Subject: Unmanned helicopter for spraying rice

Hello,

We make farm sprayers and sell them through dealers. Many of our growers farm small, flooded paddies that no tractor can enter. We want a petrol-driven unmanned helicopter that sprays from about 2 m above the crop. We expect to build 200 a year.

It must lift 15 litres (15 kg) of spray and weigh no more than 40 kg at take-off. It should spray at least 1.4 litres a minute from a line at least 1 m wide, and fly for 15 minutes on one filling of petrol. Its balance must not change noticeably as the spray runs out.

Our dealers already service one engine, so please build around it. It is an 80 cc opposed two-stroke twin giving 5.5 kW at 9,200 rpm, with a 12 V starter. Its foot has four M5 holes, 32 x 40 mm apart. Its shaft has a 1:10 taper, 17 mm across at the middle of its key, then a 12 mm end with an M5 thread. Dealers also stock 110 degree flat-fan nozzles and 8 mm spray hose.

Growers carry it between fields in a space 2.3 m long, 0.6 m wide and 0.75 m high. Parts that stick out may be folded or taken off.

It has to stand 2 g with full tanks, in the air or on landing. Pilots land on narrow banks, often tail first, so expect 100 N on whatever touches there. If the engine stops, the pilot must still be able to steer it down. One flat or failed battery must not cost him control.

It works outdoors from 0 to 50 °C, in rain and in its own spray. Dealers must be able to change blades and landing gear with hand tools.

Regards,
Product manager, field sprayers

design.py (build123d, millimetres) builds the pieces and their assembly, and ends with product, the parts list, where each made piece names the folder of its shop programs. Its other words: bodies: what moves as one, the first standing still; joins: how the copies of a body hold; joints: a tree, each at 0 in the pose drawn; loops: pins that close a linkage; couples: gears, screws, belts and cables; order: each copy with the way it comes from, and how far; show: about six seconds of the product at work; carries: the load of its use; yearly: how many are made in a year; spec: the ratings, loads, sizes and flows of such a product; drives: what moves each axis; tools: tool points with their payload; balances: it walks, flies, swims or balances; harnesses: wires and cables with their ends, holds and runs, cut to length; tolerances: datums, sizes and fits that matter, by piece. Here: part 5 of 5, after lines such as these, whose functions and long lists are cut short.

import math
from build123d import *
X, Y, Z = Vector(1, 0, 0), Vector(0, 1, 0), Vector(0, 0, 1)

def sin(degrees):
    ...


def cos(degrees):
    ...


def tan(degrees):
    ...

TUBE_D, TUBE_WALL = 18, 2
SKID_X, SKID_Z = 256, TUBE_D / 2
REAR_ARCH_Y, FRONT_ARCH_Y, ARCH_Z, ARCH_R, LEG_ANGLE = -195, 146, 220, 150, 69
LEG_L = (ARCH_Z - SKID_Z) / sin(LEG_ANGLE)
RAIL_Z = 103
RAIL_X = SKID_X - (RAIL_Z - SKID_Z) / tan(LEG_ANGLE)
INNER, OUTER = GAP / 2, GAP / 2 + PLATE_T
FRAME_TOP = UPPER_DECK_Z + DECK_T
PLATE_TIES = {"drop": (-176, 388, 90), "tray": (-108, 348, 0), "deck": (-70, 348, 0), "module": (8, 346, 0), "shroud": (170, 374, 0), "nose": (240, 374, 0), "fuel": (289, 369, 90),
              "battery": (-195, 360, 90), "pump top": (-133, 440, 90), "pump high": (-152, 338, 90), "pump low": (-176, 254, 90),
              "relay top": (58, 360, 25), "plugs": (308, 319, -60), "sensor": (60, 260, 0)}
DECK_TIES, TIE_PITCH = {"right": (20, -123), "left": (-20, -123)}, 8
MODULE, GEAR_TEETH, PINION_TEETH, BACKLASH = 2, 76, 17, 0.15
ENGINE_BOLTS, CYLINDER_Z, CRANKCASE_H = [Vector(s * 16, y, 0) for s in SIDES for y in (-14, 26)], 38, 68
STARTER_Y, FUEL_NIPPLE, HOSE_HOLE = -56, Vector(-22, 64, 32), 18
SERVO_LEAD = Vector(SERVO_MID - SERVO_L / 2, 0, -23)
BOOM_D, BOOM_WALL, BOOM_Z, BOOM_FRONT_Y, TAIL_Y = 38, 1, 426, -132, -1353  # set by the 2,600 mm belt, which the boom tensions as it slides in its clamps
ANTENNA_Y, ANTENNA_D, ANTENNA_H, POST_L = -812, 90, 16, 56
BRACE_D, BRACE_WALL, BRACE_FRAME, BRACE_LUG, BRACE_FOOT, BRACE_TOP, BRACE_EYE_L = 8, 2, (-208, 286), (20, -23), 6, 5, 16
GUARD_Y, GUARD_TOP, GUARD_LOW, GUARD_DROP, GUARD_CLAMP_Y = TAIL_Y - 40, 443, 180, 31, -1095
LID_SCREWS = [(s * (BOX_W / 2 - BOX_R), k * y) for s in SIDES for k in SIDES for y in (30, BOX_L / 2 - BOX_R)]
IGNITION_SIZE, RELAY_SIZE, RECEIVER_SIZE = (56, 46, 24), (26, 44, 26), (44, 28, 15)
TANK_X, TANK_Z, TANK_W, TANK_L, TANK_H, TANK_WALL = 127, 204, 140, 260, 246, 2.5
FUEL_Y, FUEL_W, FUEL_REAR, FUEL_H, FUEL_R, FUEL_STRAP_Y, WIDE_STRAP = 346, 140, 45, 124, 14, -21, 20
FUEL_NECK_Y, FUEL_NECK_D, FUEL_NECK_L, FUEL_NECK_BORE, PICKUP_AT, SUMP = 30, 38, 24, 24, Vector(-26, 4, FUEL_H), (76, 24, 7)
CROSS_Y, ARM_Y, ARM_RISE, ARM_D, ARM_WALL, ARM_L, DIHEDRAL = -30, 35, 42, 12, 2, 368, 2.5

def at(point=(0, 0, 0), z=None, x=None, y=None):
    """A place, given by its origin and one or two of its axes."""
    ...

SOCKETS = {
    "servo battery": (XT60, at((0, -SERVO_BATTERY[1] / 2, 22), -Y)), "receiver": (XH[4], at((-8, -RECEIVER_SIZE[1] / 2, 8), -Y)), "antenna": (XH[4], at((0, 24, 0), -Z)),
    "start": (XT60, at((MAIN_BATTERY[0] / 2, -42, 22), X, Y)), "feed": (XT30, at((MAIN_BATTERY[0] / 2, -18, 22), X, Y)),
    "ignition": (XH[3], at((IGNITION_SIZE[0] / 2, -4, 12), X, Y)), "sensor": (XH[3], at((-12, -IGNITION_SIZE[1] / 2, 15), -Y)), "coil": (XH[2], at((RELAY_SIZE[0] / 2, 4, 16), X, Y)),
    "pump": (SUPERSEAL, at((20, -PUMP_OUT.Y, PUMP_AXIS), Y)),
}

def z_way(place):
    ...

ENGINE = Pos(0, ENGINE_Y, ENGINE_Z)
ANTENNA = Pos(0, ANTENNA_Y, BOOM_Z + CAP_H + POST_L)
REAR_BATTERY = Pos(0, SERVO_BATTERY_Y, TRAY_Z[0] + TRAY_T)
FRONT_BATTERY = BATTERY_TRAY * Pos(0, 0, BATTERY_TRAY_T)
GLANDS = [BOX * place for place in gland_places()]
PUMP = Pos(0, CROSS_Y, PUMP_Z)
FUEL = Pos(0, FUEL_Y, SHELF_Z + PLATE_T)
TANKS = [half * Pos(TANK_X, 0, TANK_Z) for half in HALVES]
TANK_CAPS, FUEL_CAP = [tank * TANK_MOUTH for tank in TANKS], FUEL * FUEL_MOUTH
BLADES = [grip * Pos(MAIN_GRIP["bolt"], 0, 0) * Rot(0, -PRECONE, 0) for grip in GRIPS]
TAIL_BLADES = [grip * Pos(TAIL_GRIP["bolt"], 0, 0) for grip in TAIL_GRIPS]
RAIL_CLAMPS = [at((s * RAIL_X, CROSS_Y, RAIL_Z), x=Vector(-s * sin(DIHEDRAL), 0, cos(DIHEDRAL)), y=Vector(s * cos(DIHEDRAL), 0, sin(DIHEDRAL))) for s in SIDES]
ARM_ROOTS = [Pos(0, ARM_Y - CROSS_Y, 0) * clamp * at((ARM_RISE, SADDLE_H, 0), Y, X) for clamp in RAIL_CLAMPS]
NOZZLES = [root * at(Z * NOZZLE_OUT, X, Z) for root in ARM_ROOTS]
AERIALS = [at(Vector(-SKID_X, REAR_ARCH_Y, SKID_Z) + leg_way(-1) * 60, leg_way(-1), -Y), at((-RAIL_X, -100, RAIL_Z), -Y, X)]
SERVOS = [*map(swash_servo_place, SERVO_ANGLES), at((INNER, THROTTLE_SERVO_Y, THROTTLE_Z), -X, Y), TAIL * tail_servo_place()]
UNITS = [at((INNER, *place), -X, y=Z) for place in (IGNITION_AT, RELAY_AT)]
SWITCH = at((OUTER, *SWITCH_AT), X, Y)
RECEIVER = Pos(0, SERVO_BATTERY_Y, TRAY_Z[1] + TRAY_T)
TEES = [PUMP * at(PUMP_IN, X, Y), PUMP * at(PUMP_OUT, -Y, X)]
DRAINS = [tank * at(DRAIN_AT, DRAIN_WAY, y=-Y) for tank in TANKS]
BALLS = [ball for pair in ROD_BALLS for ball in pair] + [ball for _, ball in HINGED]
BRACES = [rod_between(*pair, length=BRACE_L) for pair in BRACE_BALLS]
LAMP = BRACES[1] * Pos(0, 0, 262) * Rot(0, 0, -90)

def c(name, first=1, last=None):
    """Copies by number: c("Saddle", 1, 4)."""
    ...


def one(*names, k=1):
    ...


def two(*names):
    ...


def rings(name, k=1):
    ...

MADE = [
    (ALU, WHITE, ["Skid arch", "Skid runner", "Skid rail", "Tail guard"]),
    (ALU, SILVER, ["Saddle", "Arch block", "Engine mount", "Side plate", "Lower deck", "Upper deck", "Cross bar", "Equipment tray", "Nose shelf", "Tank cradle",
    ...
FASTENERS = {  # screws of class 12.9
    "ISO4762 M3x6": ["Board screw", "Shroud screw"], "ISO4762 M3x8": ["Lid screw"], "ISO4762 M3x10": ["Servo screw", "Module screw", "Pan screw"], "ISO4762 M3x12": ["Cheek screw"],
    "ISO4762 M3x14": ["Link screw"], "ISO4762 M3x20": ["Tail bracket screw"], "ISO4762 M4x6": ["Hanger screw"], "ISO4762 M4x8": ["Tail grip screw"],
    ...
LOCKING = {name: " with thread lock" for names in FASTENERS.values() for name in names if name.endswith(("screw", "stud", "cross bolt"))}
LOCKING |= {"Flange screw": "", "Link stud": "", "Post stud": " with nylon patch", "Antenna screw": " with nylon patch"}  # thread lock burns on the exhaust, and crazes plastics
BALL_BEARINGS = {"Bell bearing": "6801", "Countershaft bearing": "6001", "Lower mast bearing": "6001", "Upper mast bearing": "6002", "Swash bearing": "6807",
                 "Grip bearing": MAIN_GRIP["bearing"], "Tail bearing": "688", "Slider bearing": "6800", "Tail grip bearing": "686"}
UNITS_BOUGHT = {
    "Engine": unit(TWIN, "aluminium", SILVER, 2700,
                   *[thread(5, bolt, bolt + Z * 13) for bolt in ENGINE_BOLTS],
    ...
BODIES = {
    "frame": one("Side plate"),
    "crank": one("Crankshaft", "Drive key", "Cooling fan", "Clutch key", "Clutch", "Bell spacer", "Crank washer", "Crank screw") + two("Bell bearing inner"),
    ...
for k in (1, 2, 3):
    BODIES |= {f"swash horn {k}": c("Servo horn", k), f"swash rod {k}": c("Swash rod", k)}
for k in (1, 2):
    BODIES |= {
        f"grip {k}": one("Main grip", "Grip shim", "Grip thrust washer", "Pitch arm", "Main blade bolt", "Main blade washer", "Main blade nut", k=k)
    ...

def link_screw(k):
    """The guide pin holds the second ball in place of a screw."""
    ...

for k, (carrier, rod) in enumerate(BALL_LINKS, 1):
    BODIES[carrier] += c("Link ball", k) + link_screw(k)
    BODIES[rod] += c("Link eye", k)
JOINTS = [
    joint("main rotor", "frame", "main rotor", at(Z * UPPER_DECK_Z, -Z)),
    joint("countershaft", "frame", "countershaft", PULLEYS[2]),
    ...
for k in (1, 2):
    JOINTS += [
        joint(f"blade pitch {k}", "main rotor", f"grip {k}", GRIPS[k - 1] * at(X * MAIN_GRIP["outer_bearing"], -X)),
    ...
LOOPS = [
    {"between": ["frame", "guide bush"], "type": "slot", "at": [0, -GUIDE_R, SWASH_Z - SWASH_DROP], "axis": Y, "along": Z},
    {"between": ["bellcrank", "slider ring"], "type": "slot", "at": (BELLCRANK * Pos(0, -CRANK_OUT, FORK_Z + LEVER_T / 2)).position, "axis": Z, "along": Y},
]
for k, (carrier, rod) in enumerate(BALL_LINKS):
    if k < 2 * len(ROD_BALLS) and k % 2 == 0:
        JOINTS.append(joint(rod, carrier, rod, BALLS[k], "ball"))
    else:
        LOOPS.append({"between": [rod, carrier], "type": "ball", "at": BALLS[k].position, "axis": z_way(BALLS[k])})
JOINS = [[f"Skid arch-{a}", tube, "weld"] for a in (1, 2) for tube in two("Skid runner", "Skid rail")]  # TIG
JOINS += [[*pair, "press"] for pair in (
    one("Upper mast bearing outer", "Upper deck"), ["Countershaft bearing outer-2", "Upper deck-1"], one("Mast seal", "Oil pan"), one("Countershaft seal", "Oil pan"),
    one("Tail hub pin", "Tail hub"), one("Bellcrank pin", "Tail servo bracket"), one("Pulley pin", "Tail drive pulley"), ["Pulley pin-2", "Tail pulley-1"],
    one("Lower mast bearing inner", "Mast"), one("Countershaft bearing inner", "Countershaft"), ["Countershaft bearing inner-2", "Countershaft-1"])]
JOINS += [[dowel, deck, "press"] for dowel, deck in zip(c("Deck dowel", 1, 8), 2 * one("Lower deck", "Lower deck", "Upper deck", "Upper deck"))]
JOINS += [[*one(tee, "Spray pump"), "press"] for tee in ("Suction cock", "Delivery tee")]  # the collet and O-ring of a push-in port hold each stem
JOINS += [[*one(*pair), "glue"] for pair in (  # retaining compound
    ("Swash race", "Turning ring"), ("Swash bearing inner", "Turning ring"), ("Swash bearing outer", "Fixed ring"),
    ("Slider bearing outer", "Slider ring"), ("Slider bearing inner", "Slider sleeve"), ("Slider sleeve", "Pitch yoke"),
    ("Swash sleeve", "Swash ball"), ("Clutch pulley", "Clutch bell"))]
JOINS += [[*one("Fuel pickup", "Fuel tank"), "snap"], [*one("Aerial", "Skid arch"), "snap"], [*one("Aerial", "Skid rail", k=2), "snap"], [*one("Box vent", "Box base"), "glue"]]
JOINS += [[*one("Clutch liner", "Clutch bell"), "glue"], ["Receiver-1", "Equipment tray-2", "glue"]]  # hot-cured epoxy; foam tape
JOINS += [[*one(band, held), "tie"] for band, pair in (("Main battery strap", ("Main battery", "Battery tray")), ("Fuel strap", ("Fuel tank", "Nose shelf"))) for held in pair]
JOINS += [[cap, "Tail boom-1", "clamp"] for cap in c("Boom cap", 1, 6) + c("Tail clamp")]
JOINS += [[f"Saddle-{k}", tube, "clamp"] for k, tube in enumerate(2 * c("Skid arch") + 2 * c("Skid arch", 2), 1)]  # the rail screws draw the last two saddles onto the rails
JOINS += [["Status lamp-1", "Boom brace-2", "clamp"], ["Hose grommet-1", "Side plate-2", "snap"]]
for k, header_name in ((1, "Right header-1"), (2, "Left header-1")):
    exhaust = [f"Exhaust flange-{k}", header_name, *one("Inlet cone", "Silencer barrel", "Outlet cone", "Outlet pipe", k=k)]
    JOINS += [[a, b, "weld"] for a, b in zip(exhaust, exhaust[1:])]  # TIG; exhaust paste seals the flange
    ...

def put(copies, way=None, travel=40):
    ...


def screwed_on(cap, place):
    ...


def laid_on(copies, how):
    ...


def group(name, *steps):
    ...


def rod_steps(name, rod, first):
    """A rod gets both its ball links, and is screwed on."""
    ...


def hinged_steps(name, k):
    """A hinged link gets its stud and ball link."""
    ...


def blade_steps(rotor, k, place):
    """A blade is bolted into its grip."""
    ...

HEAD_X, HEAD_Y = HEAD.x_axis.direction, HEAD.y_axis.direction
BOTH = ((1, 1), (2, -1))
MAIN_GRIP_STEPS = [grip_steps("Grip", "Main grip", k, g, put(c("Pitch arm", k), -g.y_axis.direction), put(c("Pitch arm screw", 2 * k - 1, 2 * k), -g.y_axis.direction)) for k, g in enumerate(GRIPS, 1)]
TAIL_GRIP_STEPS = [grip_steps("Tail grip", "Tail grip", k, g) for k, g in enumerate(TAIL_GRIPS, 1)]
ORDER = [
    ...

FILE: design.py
    *[step for k, header_name in ((1, "Right header-1"), (2, "Left header-1")) for step in (
        group(f"exhaust {k}", put(header_name), put(c("Exhaust flange", k), Z), *[put(c(part, k), -Y) for part in ("Inlet cone", "Silencer barrel", "Outlet cone", "Outlet pipe")],
              put(c("Silencer clamp", k), -Y, 260)),
        {"put": [f"@exhaust {k}"], "path": [[0, 15, 0], [0, 0, -60]]}, *[put(c(part, 2 * k - 1, 2 * k), -Z, 15) for part in ("Flange washer", "Flange screw")])],
    *rod_steps("throttle rod", "Throttle rod-1", 7),
    put("Equipment tray-1", -Y, 170), put(c("Tray screw", 1, 4), Z, 14), put("Equipment tray-2", -Y, 170), put(c("Tray screw", 5, 8), Z, 12),
    put("Battery tray-1", Y, 120), put(two("Battery tray screw"), X, 14), put(c("Battery tray screw", 3, 4), -X, 14), put(two("Battery tray nut"), -X, 12), put(c("Battery tray nut", 3, 4), X, 12),
    put("Nose shelf-1", Z, 60), put(c("Tray screw", 9, 12), Z),
    put("Tail boom-1", -Y, 1300), put(two("Boom cap"), Z), put(c("Boom cap screw", 1, 4), Z),
    put(two("Box bracket"), Z), put(c("Boom cap", 5, 6), -Z, 25), put(c("Boom cap screw", 7, 10), -Z, 30), put(c("Box damper", 1, 4), Z),
    put("Receiver-1", -Y, 60),
    put("Tail clamp-1", -Y, 120), put("Pinch screw-1", -X),
    group("tail shaft", put("Tail shaft-1"), put("Tail pulley-1", -X), put("Pulley pin-2", -Y), put("Tail spacer-1", -X), put("Tail spacer-2", X, 90), put("Tail spacer-3", X, 90)),
    *[group(f"cheek {k}", put(c("Tail cheek", k)), put(rings("Tail bearing", k), -s * X)) for k, s in BOTH],
    put("@cheek 2", -X), put(c("Cheek screw", 5, 8), -X), put("@tail shaft", X, 60), put("@cheek 1", X, 80), put(c("Cheek screw", 1, 4), X),
    group("slider", put("Slider ring-1"), put("Slider pin-1", Z), put("Slider pin-2", -Z), put(rings("Slider bearing"), X), put("Slider sleeve-1", -X), put("Pitch yoke-1", X)),
    put("@slider", X, 70),
    group("tail servo", put("Tail servo bracket-1"), put(one("Tail servo", "Tail servo horn"), X), put(c("Servo screw", 17, 20), -Z), put("Bellcrank-1", -Y), put("Bellcrank pin-1", Z)),
    {"put": ["@tail servo"], "path": [[0, 8, 0], [60, 0, 0]]}, put(two("Tail bracket screw"), X),
    *rod_steps("tail rod", "Tail rod-1", 9),
    put("Tail hub-1", X), put("Tail hub pin-1", -Y),
    *[step for built, fitted in TAIL_GRIP_STEPS for step in (built, *fitted)],
    *[step for k, s in BOTH for step in (hinged_steps(f"tail link {k}", k + 2), put(f"@tail link {k}", -s * Y, 20), put(c("Pivot screw", k + 2), s * Z, 14),
                                         put(link_screw(16 + k), z_way(BALLS[15 + k]), 16))],
    group("guard", put("Tail guard-1"), put("Guard post-1", Z), put("Set screw-1", -Y), put("Guard clamp-1", Y), put("Set screw-2", -Z)),
    put("@guard", -Z, 60), put(c("Cheek screw", 9, 10), X, 16), put(c("Cheek screw", 11, 12), -X), put("Boom cap-3", Z), put(c("Boom cap screw", 5, 6), Z),
    put("Brace clamp-1", -Z), put(two("Post stud"), Z), put("Boom cap-4", Z), put(two("Antenna post"), Z), put("Satellite antenna-1", Z), put(two("Antenna screw"), Z),
    *[step for k, s in BOTH for step in (
        group(f"brace {k}", put(c("Boom brace", k)), *[put("Status lamp-1", z_way(BRACES[1]), 330)] * (s < 0),
              put(one("Brace eye", "Brace ball", k=2 * k - 1), -z_way(BRACES[k - 1])), put(one("Brace eye", "Brace ball", k=2 * k), z_way(BRACES[k - 1]))),
        put(f"@brace {k}", s * X), put(c("Brace screw", 2 * k), s * X), put(c("Brace screw", 2 * k - 1), -s * X, 24), put(c("Brace nut", k), s * X))],
    put("Servo battery-1", -Y, 110), laid_on(two("Battery strap"), "tied"),
    group("swashplate", put("Fixed ring-1"), put(rings("Swash bearing"), Z), put("Turning ring-1", Z), put(one("Swash race", "Swash ball"), Z), put("Swash sleeve-1", Z)),
    put("@swashplate", Z, 100), put("Guide bush-1", Z), put("Guide stud-1", -Y), put("Guide pin-1", -Y), *[put(link_screw(k), z_way(BALLS[k - 1])) for k in (4, 6)],
    group("head", put("Rotor hub-1"), put("Spindle-1", HEAD_X, 110),
          *[step for k, s in BOTH for step in (put(c("Head damper", k), s * HEAD_X, 60), put(c("Spindle shim", k), s * HEAD_X, 60))],
          *[step for built, fitted in MAIN_GRIP_STEPS for step in (built, *fitted)], put("Head button-1", Z), put("Button screw-1", Z)),
    put("@head", Z, 60), put("Hub bolt-1", HEAD_Y, 50), put("Hub nut-1", -HEAD_Y),
    *[step for k, s in BOTH for step in (
        group(f"driver {k}", put(c("Driver arm", k)), hinged_steps(f"driver link {k}", k), put(f"@driver link {k}", -s * HEAD_Y), put(c("Pivot screw", k), -s * HEAD_Y)),
        put(f"@driver {k}", s * HEAD_Y), put(c("Pivot screw", k + 4), s * HEAD_Y), put(link_screw(14 + k), s * HEAD_Y))],
    *rod_steps("pitch rod 1", "Pitch rod-1", 11), *rod_steps("pitch rod 2", "Pitch rod-2", 13),
    group("box base", put("Box base-1"), put("Box vent-1", Z), put(c("Cable gland", 1, 3), Y), put("Boom gland-1", -Y), put(c("Gland nut", 1, 3), -Y, 12), put("Gland nut-4", Y, 12)),
    put("@box base", Z), put(c("Damper nut", 1, 4), Z), put("Controller board-1", Z), put(c("Board screw", 1, 4), Z),
    put("Box gasket-1", Z), put("Box lid-1", Z), put(c("Lid screw", 1, len(LID_SCREWS)), Z),
    put("Fuel tank-1", Z, 60), put("Fuel pickup-1", Z, FUEL_H + SUMP[2]), screwed_on(BODIES["fuel cap"], FUEL_CAP), laid_on(c("Fuel strap"), "tied"),
    put("Main battery-1", Y, 150), laid_on(c("Main battery strap"), "tied"),
    group("pump", put("Spray pump-1"), put("Suction cock-1", X), put("Delivery tee-1", -Y), put("Pump plate-1", Z), put(c("Pump screw", 1, 4), Z)),
    group("cross tube", put("Cross tube-1"), *[put(c(part, k), s * X, 180) for part in ("Pump hanger", "Tube socket") for k, s in BOTH]),
    {"put": ["@cross tube"], "turn": {"at": [0, CROSS_Y, RAIL_Z], "axis": Z, "angle": 35}, "from": -Z, "travel": 60},
    *[step for k, out in enumerate((place.y_axis.direction for place in RAIL_CLAMPS), 1) for step in (
        put(c("Saddle", k + 4), out), put(c("Spray bracket", k), out), put(c("Rail screw", 2 * k - 1, 2 * k), out), put(c("Spray arm", k), out),
        put(c("Spray arm screw", k), RAIL_CLAMPS[k - 1].x_axis.direction), put(one("Nozzle body", "Nozzle tip", k=k), out, 90))],
    put("@pump", -Z, 20), put(c("Pump screw", 5, 8), -Z, 12), *[put(c("Aerial", k), place.x_axis.direction, 20) for k, place in enumerate(AERIALS, 1)],
    *[step for k, s in BOTH for step in (
        group(f"tank {k}", put(c("Chemical tank", k)), put(c("Tank drain", k), z_way(DRAINS[k - 1])),
              put(c("Tank vent", k), z_way(TANK_CAPS[k - 1])), screwed_on(BODIES[f"tank cap {k}"], TANK_CAPS[k - 1])),
        {"put": [f"@tank {k}"], "path": [[s * 2, 0, 2], [s * 200, 0, 0]]}, laid_on(c("Tank strap", 2 * k - 1, 2 * k), "tied"))],
    *[step for rotor, blades in (("Tail", TAIL_BLADES), ("Main", BLADES)) for k, place in enumerate(blades, 1) for step in blade_steps(rotor, k, place)],
]


# ---------------------------------------------------------------- Wiring and hoses
# 7.4 V, 8.3 A, with peaks of 23 A: servo battery, fused at 25 A, to J1. It feeds servos, ignition and the 3.3 V regulator.
# Each branch has its own fuse on the board: 5 A a servo, 2 A for the ignition, 0.5 A for the receiver, and for antenna and lamp.
# If that battery runs down or drops out, two converters hold its rail at 6.5 V from the main battery, and the pump is shed. Both batteries are measured.
# 11.1 V: main battery. 2.7 A for pump and relay coil, or 6 A for the converters, fused at 10 A, to J2; 60 A for some seconds to the starter, through a slow 40 A fuse and the relay.
# Swash servos and receiver (S.Bus and telemetry): J3, head loom. Lamp: Q3, J3, head loom. Tail servo and antenna: J4, boom loom.
# Throttle servo, pump (Q1), relay coil (Q2), ignition (Q5) and its tacho: J2, engine loom. The stop switch breaks the ignition's supply.

def end(copy, by, place, **more):
    return {"on": copy, "by": by, "at": place.position, "out": z_way(place), "row": place.x_axis.direction, **more}


def board_end(ref):
    return {"board": "Controller board-1", "ref": ref, "fitted_in_place": True, "after": "Board screw-4"}


def servo_end(k):
    return end(f"Servo-{k}" if k < 5 else "Tail servo-1", "lead", SERVOS[k - 1] * at(SERVO_LEAD, -X, Y))


def servo_wires(number, pins, servo, amps=1.5):
    leads = (("GND", "brown", amps), (f"SERVO{number}_7V4", "red", amps), (f"SERVO{number}", "orange", 0.01))
    return [[net, f"board.{pin}", f"{servo}.{k}", f"AWG22 silicone {colour}", load] for k, (pin, (net, colour, load)) in enumerate(zip(pins, leads), 1)]


def breakout(k, out=36):
    """A place on a gland's axis."""
    return {"at": (GLANDS[k - 1] * Pos(0, 0, out)).position, "along": z_way(GLANDS[k - 1])}


def gland_hold(k):
    return {"by": f"Cable gland-{k}" if k < 4 else "Boom gland-1", **breakout(k, 7.5), "after": "Board screw-4"}


def tie(copy, point, along):
    return {"tie": copy, "at": Vector(point), "along": along}


def plate_tie(name, x):
    """A cable tie through a pair of holes in a side plate."""
    y, z, angle = PLATE_TIES[name]
    return tie(f"Side plate-{1 if x > 0 else 2}", (x, y, z), Vector(0, cos(angle), sin(angle)))


def tube_tie(copy, place):
    return tie(copy, place.position, z_way(place))


def boom_tie(y, angle):
    return tube_tie("Tail boom-1", at((0, y, BOOM_Z), Y, Z) * Rot(0, 0, angle) * Pos(BOOM_D / 2 + 2.6, 0, 0))


def arch_ties(side, ahead):
    """Along the front of the rear arch."""
    centre = Pos(side * (SKID_X - LEG_L * cos(LEG_ANGLE) - ARCH_R * tan(LEG_ANGLE / 2)), REAR_ARCH_Y, ARCH_Z - ARCH_R)
    return {name: tube_tie("Skid arch-1", centre * Rot(0, side * angle, 0) * at((0, ahead, ARCH_R), X)) for name, angle in (("crown", 0), ("bend", 35), ("leg", LEG_ANGLE - 4))}


def later(entries):
    """Plugged or tied once the airframe stands."""
    return {name: entry | {"after": "Pump screw-8"} for name, entry in entries.items()}


def line(name, kind, d, first, last, way, holds=None, **more):
    """One hose or ready-made cable."""
    return {"name": name, "ends": {"a": first, "b": last}, "holds": holds or {}, "runs": [["a", *way, "b"]], "cables": [{"kind": kind, "d": d, "from": "a", "to": "b"}], **more}


def sleeved(*way):
    return {"via": list(way), "cover": "braid"}


SPRAY_HOSE = "yellow PU hose, bore 6"
BOOM_TIES = [-510] + [-615 - 140 * k for k in range(5)]
HARNESSES = [
    {"name": "Battery lead", "after": "Board screw-4",
     "ends": {"board": board_end("J1"), "battery": end("Servo battery-1", "XT60", REAR_BATTERY * SOCKETS["servo battery"][1])},
     "holds": {"gland": gland_hold(1), "t": plate_tie("battery", OUTER + 3.6)},
     "runs": [["board", 40, "gland", 150, [44, -192, 456], [52, -195, 420], "t", 150, [46, -228, 328], [14, -262, 296], "battery"]],
     "wires": [["GND", "board.1", "battery.1", "AWG14 silicone black", 8.3], ["+7V4", "board.2", "battery.2", "AWG14 silicone red", 8.3]]},

    {"name": "Head loom", "after": "Board screw-4",
     "ends": {"board": board_end("J3"), "receiver": end("Receiver-1", "JST XH 4", RECEIVER * SOCKETS["receiver"][1]),
              **{f"servo{k}": servo_end(k) for k in (1, 2, 3)}, "lamp": end("Status lamp-1", "lead", LAMP * at((0, 8, -5), -Z))},
     "holds": {**{name: tie("Upper deck-1", (x, y, FRAME_TOP + 2.8), Y) for name, (x, y) in DECK_TIES.items()}, "gland": gland_hold(3), "fork": breakout(3),
               "ahead": {"by": "glue", "on": "Upper deck-1", "at": [42, 6, FRAME_TOP + 2], "along": Y}, "outside": plate_tie("battery", -OUTER - 1.8),
               **{f"brace{k}": tube_tie("Boom brace-2", LAMP * Pos(0, BRACE_D / 2 + 1.3, z)) for k, z in ((1, -220), (2, -140), (3, -60))}},
     "runs": [["board", 46, "gland"], sleeved("gland", 29, "fork"),
              ["fork", 135, [-44, -182, 456], [-52, -190, 420], "outside", 118, [-52, -208, 312], "brace1", 81, "brace2", 81, "brace3", 57, "lamp"],
              ["outside", 110, [-47, -214, 332], [-30, -236, 340], "receiver"],
              sleeved("fork", 100, [-5, -165, 490], "right"), ["right", 80, "servo1"], ["right", 140, [36, -40, 494], "ahead", 105, [56, 56, 500], [44, 74, 508], "servo2"],
              sleeved("fork", 85, [-25, -160, 488], "left"), ["left", 150, [-70, -48, 502], [-88, -20, 508], "servo3"]],
     "wires": [["GND", "board.1", "receiver.1", "AWG26 black", 0.15], ["RADIO_7V4", "board.9", "receiver.2", "AWG26 red", 0.15],
               ["SBUS", "board.2", "receiver.3", "AWG26 white", 0.01], ["TELEMETRY", "board.10", "receiver.4", "AWG26 grey", 0.01],
               *[wire for k, pins in enumerate(((3, 11, 12), (5, 13, 14), (7, 15, 6)), 1) for wire in servo_wires(k, pins, f"servo{k}")],
               ["AUX_7V4", "board.16", "lamp.1", "AWG26 red", 0.07], ["LAMP", "board.8", "lamp.2", "AWG26 black", 0.07]]},

    {"name": "Aerial leads", "after": "Aerial-2",
     "ends": {"receiver": end("Receiver-1", "lead", RECEIVER * at((-12, RECEIVER_SIZE[1] / 2, 11), Y)),
              **{f"aerial{k}": end(f"Aerial-{k}", "lead", place * Pos(TUBE_D / 2 + 5, 0, 3.5)) for k, place in enumerate(AERIALS, 1)}},
     "holds": {"high": plate_tie("pump high", -OUTER - 1.6), "low": plate_tie("pump low", -OUTER - 1.6), **arch_ties(-1, 10.6)},
     "runs": [["receiver", 120, [-26, -140, 358], [-46, -134, 366], [-49, -149, 358], "high", 91, "low", 51, "crown", 93, "bend", 80, "leg"],
              ["leg", 85, [-221, -185, 118], [-232, -195, 104], [-232, -207, 86], "aerial1"], ["leg", 105, [-204, -165, 108], "aerial2"]],
     "cables": [{"kind": "1.13 coax", "d": 1.13, "from": "receiver", "to": f"aerial{k}"} for k in (1, 2)]},

    {"name": "Boom loom", "after": "Board screw-4",
     "ends": {"board": board_end("J4"), "antenna": end("Satellite antenna-1", "JST XH 4", ANTENNA * SOCKETS["antenna"][1]), "servo": servo_end(5)},
     "holds": {**{f"t{k}": boom_tie(y, -30) for k, y in enumerate(BOOM_TIES, 1)}, "under": boom_tie(-1235, -140), "gland": gland_hold(4)},
     "runs": [["board", 34, "gland"],
              {"via": ["gland", 88, "t1", 107, "t2", 141, "t3", 142, [-11, ANTENNA_Y, 451], "t4", 141, "t5", 142, [-11, GUARD_CLAMP_Y, 451], "t6",
                       78, [-17, -1193, 442], [-24, -1208, 426], [-19, -1222, 412], "under", 121, [22, -1283, 390], [45, -1297, 396], "servo"], "cover": "grey braid"}, ["t3", 72, "antenna"]],
     "wires": [*servo_wires(5, (1, 5, 6), "servo"),
               *[[net, f"board.{pin}", f"antenna.{k}", f"AWG26 {colour}", 0.07] for k, (net, pin, colour) in enumerate(
                   (("GND", 2, "black"), ("AUX_7V4", 4, "red"), ("GNSS_RX", 7, "white"), ("GNSS_TX", 8, "grey")), 1)]]},

    {"name": "Engine loom", "after": "Switch nut-1",
     "ends": {"switch": end("Ignition stop switch-1", "solder", SWITCH * at(-Z * 18, -Z), pitch=5), "relay": end("Starter relay-1", "spade 9.5", UNITS[1] * Pos(0, 12, RELAY_SIZE[2])),
              "ignition": end("Ignition module-1", "JST XH 3", UNITS[0] * SOCKETS["ignition"][1]), "coil": end("Starter relay-1", "JST XH 2", UNITS[1] * SOCKETS["coil"][1]),
              "board": board_end("J2"),
              **later({"earth": end("Engine-1", "lead", ENGINE * at((0, STARTER_Y - 18, 60), -Y)), "throttle": servo_end(4),
                       "feed": end("Main battery-1", "XT30", FRONT_BATTERY * SOCKETS["feed"][1]), "pump": end("Spray pump-1", "Superseal 2", PUMP * SOCKETS["pump"][1]),
                       "start": end("Main battery-1", "XT60", FRONT_BATTERY * SOCKETS["start"][1], keyed="out of reach of the servo battery's lead")})},
     "holds": {**{name: plate_tie(name, INNER - 4.6) for name in ("drop", "tray", "deck", "module", "relay top")}, **{name: plate_tie(name, OUTER + 5.6) for name in ("shroud", "nose", "plugs")},
               **{name: plate_tie(name, OUTER + 2.4) for name in ("pump top", "pump high", "pump low")}, "gland": gland_hold(2), "fork": breakout(2),
               **later({**arch_ties(1, 11.2),
                        "rail": tie("Skid rail-1", (RAIL_X - 11.2, -110, RAIL_Z), Y), "tube": tie("Cross tube-1", (110, CROSS_Y, RAIL_Z + 8.2), X)})},
     "runs": [["board", 46, "gland"],
              sleeved("gland", 29, "fork", 110, [12, -178, 460], [31, -176, 430], "drop", 98, [33, -160, 351], "tray", 39, "deck", 80, "module", 54, "relay top",
                      130, [33, 86, 376], [42, 112, 384], [50, 140, 378], "shroud", 72, "nose", 100, [53, 280, 356], "plugs"),
              ["drop", 55, [16, -172, 366], "switch"], ["deck", 80, [26, -50, 322], [28, -50, 302], "ignition"], ["module", 50, [24, 34, 332], "coil"],
              ["shroud", 180, [52, 116, 348], [30, 100, 340], [-18, 82, 337], "relay"], ["shroud", 165, [54, 120, 340], [38, 106, 322], [8, 114, 304], "earth"],
              ["plugs", 88, [72, 330, 302], "start"], sleeved("plugs", 120, [70, 340, 294], [72, 370, 300], "feed"), ["plugs", 65, [56, 310, 296], [62, 304, 280], "throttle"],
              sleeved("fork", 120, [20, -172, 478], [50, -144, 474], "pump top", 107, "pump high", 91, "pump low", 51, "crown", 93, "bend", 80, "leg", 104, [203, -168, 106], "rail",
                      148, [180, -50, 112], "tube", 155, [70, 10, 108], [28, 32, 80], "pump")],
     "wires": [["IGN", "board.8", "switch.1", "AWG22 silicone red", 1], ["IGN_SWITCHED", "switch.2", "ignition.2", "AWG22 silicone red", 1],
               ["GND", "board.1", "ignition.1", "AWG22 silicone black", 1], ["TACHO", "board.2", "ignition.3", "AWG22 silicone white", 0.01],
               *servo_wires(4, (4, 9, 3), "throttle", 1),
               ["PUMP_12V", "board.5", "coil.1", "AWG22 silicone yellow", 0.2], ["COIL", "board.10", "coil.2", "AWG22 silicone blue", 0.2],
               ["PUMP_12V", "board.12", "pump.1", "AWG22 silicone red", 2.5], ["PUMP", "board.11", "pump.2", "AWG22 silicone black", 2.5],
               *[["+12V", f"board.{pin}", "feed.2", "AWG20 silicone yellow", 3] for pin in (13, 14)], *[["GND", f"board.{pin}", "feed.1", "AWG20 silicone black", 3] for pin in (6, 7)],
               ["START", "start.2", "relay.1", "AWG12 silicone red", 20], ["START_RETURN", "start.1", "earth.1", "AWG12 silicone black", 20]]},

    {"name": "Starter lead", "after": "Fuel strap-1",
     "ends": {"relay": end("Starter relay-1", "spade 9.5", UNITS[1] * Pos(0, -12, RELAY_SIZE[2])), "starter": end("Engine-1", "lead", ENGINE * at((0, STARTER_Y - 18, 48), -Y))},
     "runs": [["relay", 105, [-18, 74, 306], "starter"]], "wires": [["STARTER", "relay.1", "starter.1", "AWG12 silicone red", 20]]},
    line("Speed sensor lead", "3x0.14 sensor cable", 3, end("Engine-1", "lead", ENGINE * at((-27, -31.3, 22), -Y)),
         end("Ignition module-1", "JST XH 3", UNITS[0] * SOCKETS["sensor"][1], keyed="out of reach of the supply plug"), [130, "t", 110, [-16, 30, 254], [20, 14, 250]],
         {"t": plate_tie("sensor", 1.8 - INNER)}, after="Fuel strap-1"),

    *[line(f"Plug lead {k}", "ignition cable", 6, end("Ignition module-1", "lead", UNITS[0] * at((-IGNITION_SIZE[0] / 2, -16, 12 - 5 * s), -X)),
           end("Engine-1", "mould", ENGINE * at((s * 126, -9, CYLINDER_Z), -Y)), [length, [s * 42, 104, 280], [s * 64, 129, 278], [s * 112, 160, 278]], after="Fuel strap-1")
      for (k, s), length in zip(BOTH, (230, 255))],
    line("Fuel hose", "yellow FKM fuel hose, bore 3, with spring clips", 5, end("Fuel pickup-1", "fitting", FUEL * at(PICKUP_AT + Vector(0, -16, 8), -Y)), end("Engine-1", "fitting", ENGINE * at(FUEL_NIPPLE, -X)),
         [145, [-30, 296, 464], [-42, 286, 420], "t", 140, [-56, 290, 325], [-66, 285, 288]], {"t": plate_tie("fuel", -OUTER - 2.8)}, after="Fuel strap-1"),
    line("Right suction hose", SPRAY_HOSE, 8, end("Tank drain-1", "fitting", DRAINS[0] * Pos(0, 0, 32)), end("Suction cock-1", "fitting", TEES[0] * Pos(0, 0, 31)),
         [155, [156, -4, 122], [176, -16, 88]]),
    line("Left suction hose", SPRAY_HOSE, 8, end("Tank drain-2", "fitting", DRAINS[1] * Pos(0, 0, 32)), end("Suction cock-1", "fitting", TEES[0] * at((20, 0, 11), X)),
         [370, [-115, 16, 108], [-40, 44, 66], [80, 44, 62]]),
    *[line(f"Delivery hose {k}", SPRAY_HOSE, 8, end("Delivery tee-1", "fitting", TEES[1] * at((s * 20, 0, 11), s * X)), end(f"Nozzle body-{k}", "fitting", NOZZLES[k - 1] * at((-26, 0, 18), -X)),
           [length, [s * 100, -62, 84], [s * 165, -30, 134], [s * 225, 22, 164], "t1", 111, "t2", 115],
           {f"t{n}": tube_tie(f"Spray arm-{k}", ARM_ROOTS[k - 1] * Pos(ARM_D / 2 + 4.2, 0, out)) for n, out in ((1, 80), (2, 190))})
      for (k, s), length in zip(BOTH, (335, 375))],
]
product = {
    "name": "Unmanned crop spraying helicopter",
    "yearly": 200,
    "pieces": {
        **{name: {"folder": name.lower().replace(" ", "_"), "material": material, "finish": finish} for material, finish, names in MADE for name in names},
        **{name: {"bought": size + LOCKING.get(name, "")} for size, names in FASTENERS.items() for name in names},
        **{f"{name} {side}": {"bought": f"BEARING {size}"} for name, size in BALL_BEARINGS.items() for side in ("inner", "outer")},
        **UNITS_BOUGHT,
    },
    "bodies": BODIES,
    "joins": JOINS,
    "joints": JOINTS,
    "loops": LOOPS,
    "couples": [
        {"follows": "countershaft", "drive": "main rotor", "ratio": GEAR_TEETH / PINION_TEETH, "between": one("Countershaft", "Main gear")},
        {"follows": "clutch bell", "drive": "countershaft", "between": one("Clutch pulley", "Countershaft pulley"), "belt": "Drive belt-1"},
        # The centrifugal clutch is drawn at rest, 0.2 mm clear of its liner; it grips from 3,200 rpm
        {"follows": "crank", "drive": "clutch bell", "ratio": 1, "between": one("Clutch", "Clutch liner"), "friction": True},
        # Two equal pulleys at right angles: the belt has a quarter twist.
        {"follows": "tail rotor", "drive": "countershaft", "ratio": 1, "between": one("Tail pulley", "Tail drive pulley"), "belt": "Tail belt-1"},
    ],
    # 5.5 kW at 9,200 rpm is 5.7 N m; 6.56 to 1 and 95 % give 35 N m at 1,400 rpm, or 32 when the tail takes its share. A servo bears a third of its stall torque for good.
    "drives": [
        {"joint": "main rotor", "by": one("Engine", "Crankshaft"), "rated": 32, "peak": 35, "speed": 1400 * 6},
        *[{"joint": f"swash servo {k}", "by": one("Servo", "Servo horn", k=k), "rated": 1.3, "peak": 4, "speed": 500} for k in (1, 2, 3)],
        {"joint": "throttle servo", "by": one("Servo", "Servo horn", k=4), "rated": 1.3, "peak": 4, "speed": 500},
        {"joint": "tail servo", "by": one("Tail servo", "Tail servo horn"), "rated": 0.65, "peak": 2, "speed": 1000},
    ],
    "tools": [{"on": f"Chemical tank-{k}", "at": (tank * Pos(0, 0, TANK_H / 2)).position, "payload_kg": 7.5} for k, tank in enumerate(TANKS, 1)],
    "balances": True,
    "carries": [{"on": two("Chemical tank"), "newtons": 150}],
    # The dowel holes get their last cut through both pieces, screwed together with mandrels in the seats of bearings and seals.
    "tolerances": {"together": [["Side plate", "Upper deck"], ["Side plate", "Lower deck"], ["Oil pan", "Upper deck"]]},
    "harnesses": HARNESSES,
    "order": ORDER,
    "show": [
        {"move": {"main rotor": 360, "throttle servo": 30, "swash servo 1": 20, "swash servo 2": 20, "swash servo 3": 20, "tail servo": -15}, "seconds": 2, "steady": True},
        {"move": {"main rotor": 720, "swash servo 1": 25, "swash servo 2": -15, "swash servo 3": -15, "tail servo": 29}, "seconds": 2, "steady": True},
        {"move": {"main rotor": 1080, "throttle servo": -20, "swash servo 1": -18, "swash servo 2": -18, "swash servo 3": -18, "tail servo": 0}, "seconds": 2, "steady": True},
    ],
    # The dry mass is an estimate: 35 kg at take-off, less 15 kg of payload and 1.1 kg of fuel.
    "spec": {"grams": 18900, "use": "aircraft, outdoor, wet", "celsius": [0, 50], "flows": [
        *[{"of": "water", "bar": 2.5, "in": (nozzle * Pos(-24, 0, 18)).position, "out": (nozzle * Pos(0, 0, -71)).position, "bore": 1} for nozzle in NOZZLES],
        {"of": "water", "bar": 2.5, "in": (TEES[1] * Pos(0, 0, -8)).position, "out": (TEES[1] * Pos(18, 0, 11)).position, "bore": 5}]},
}
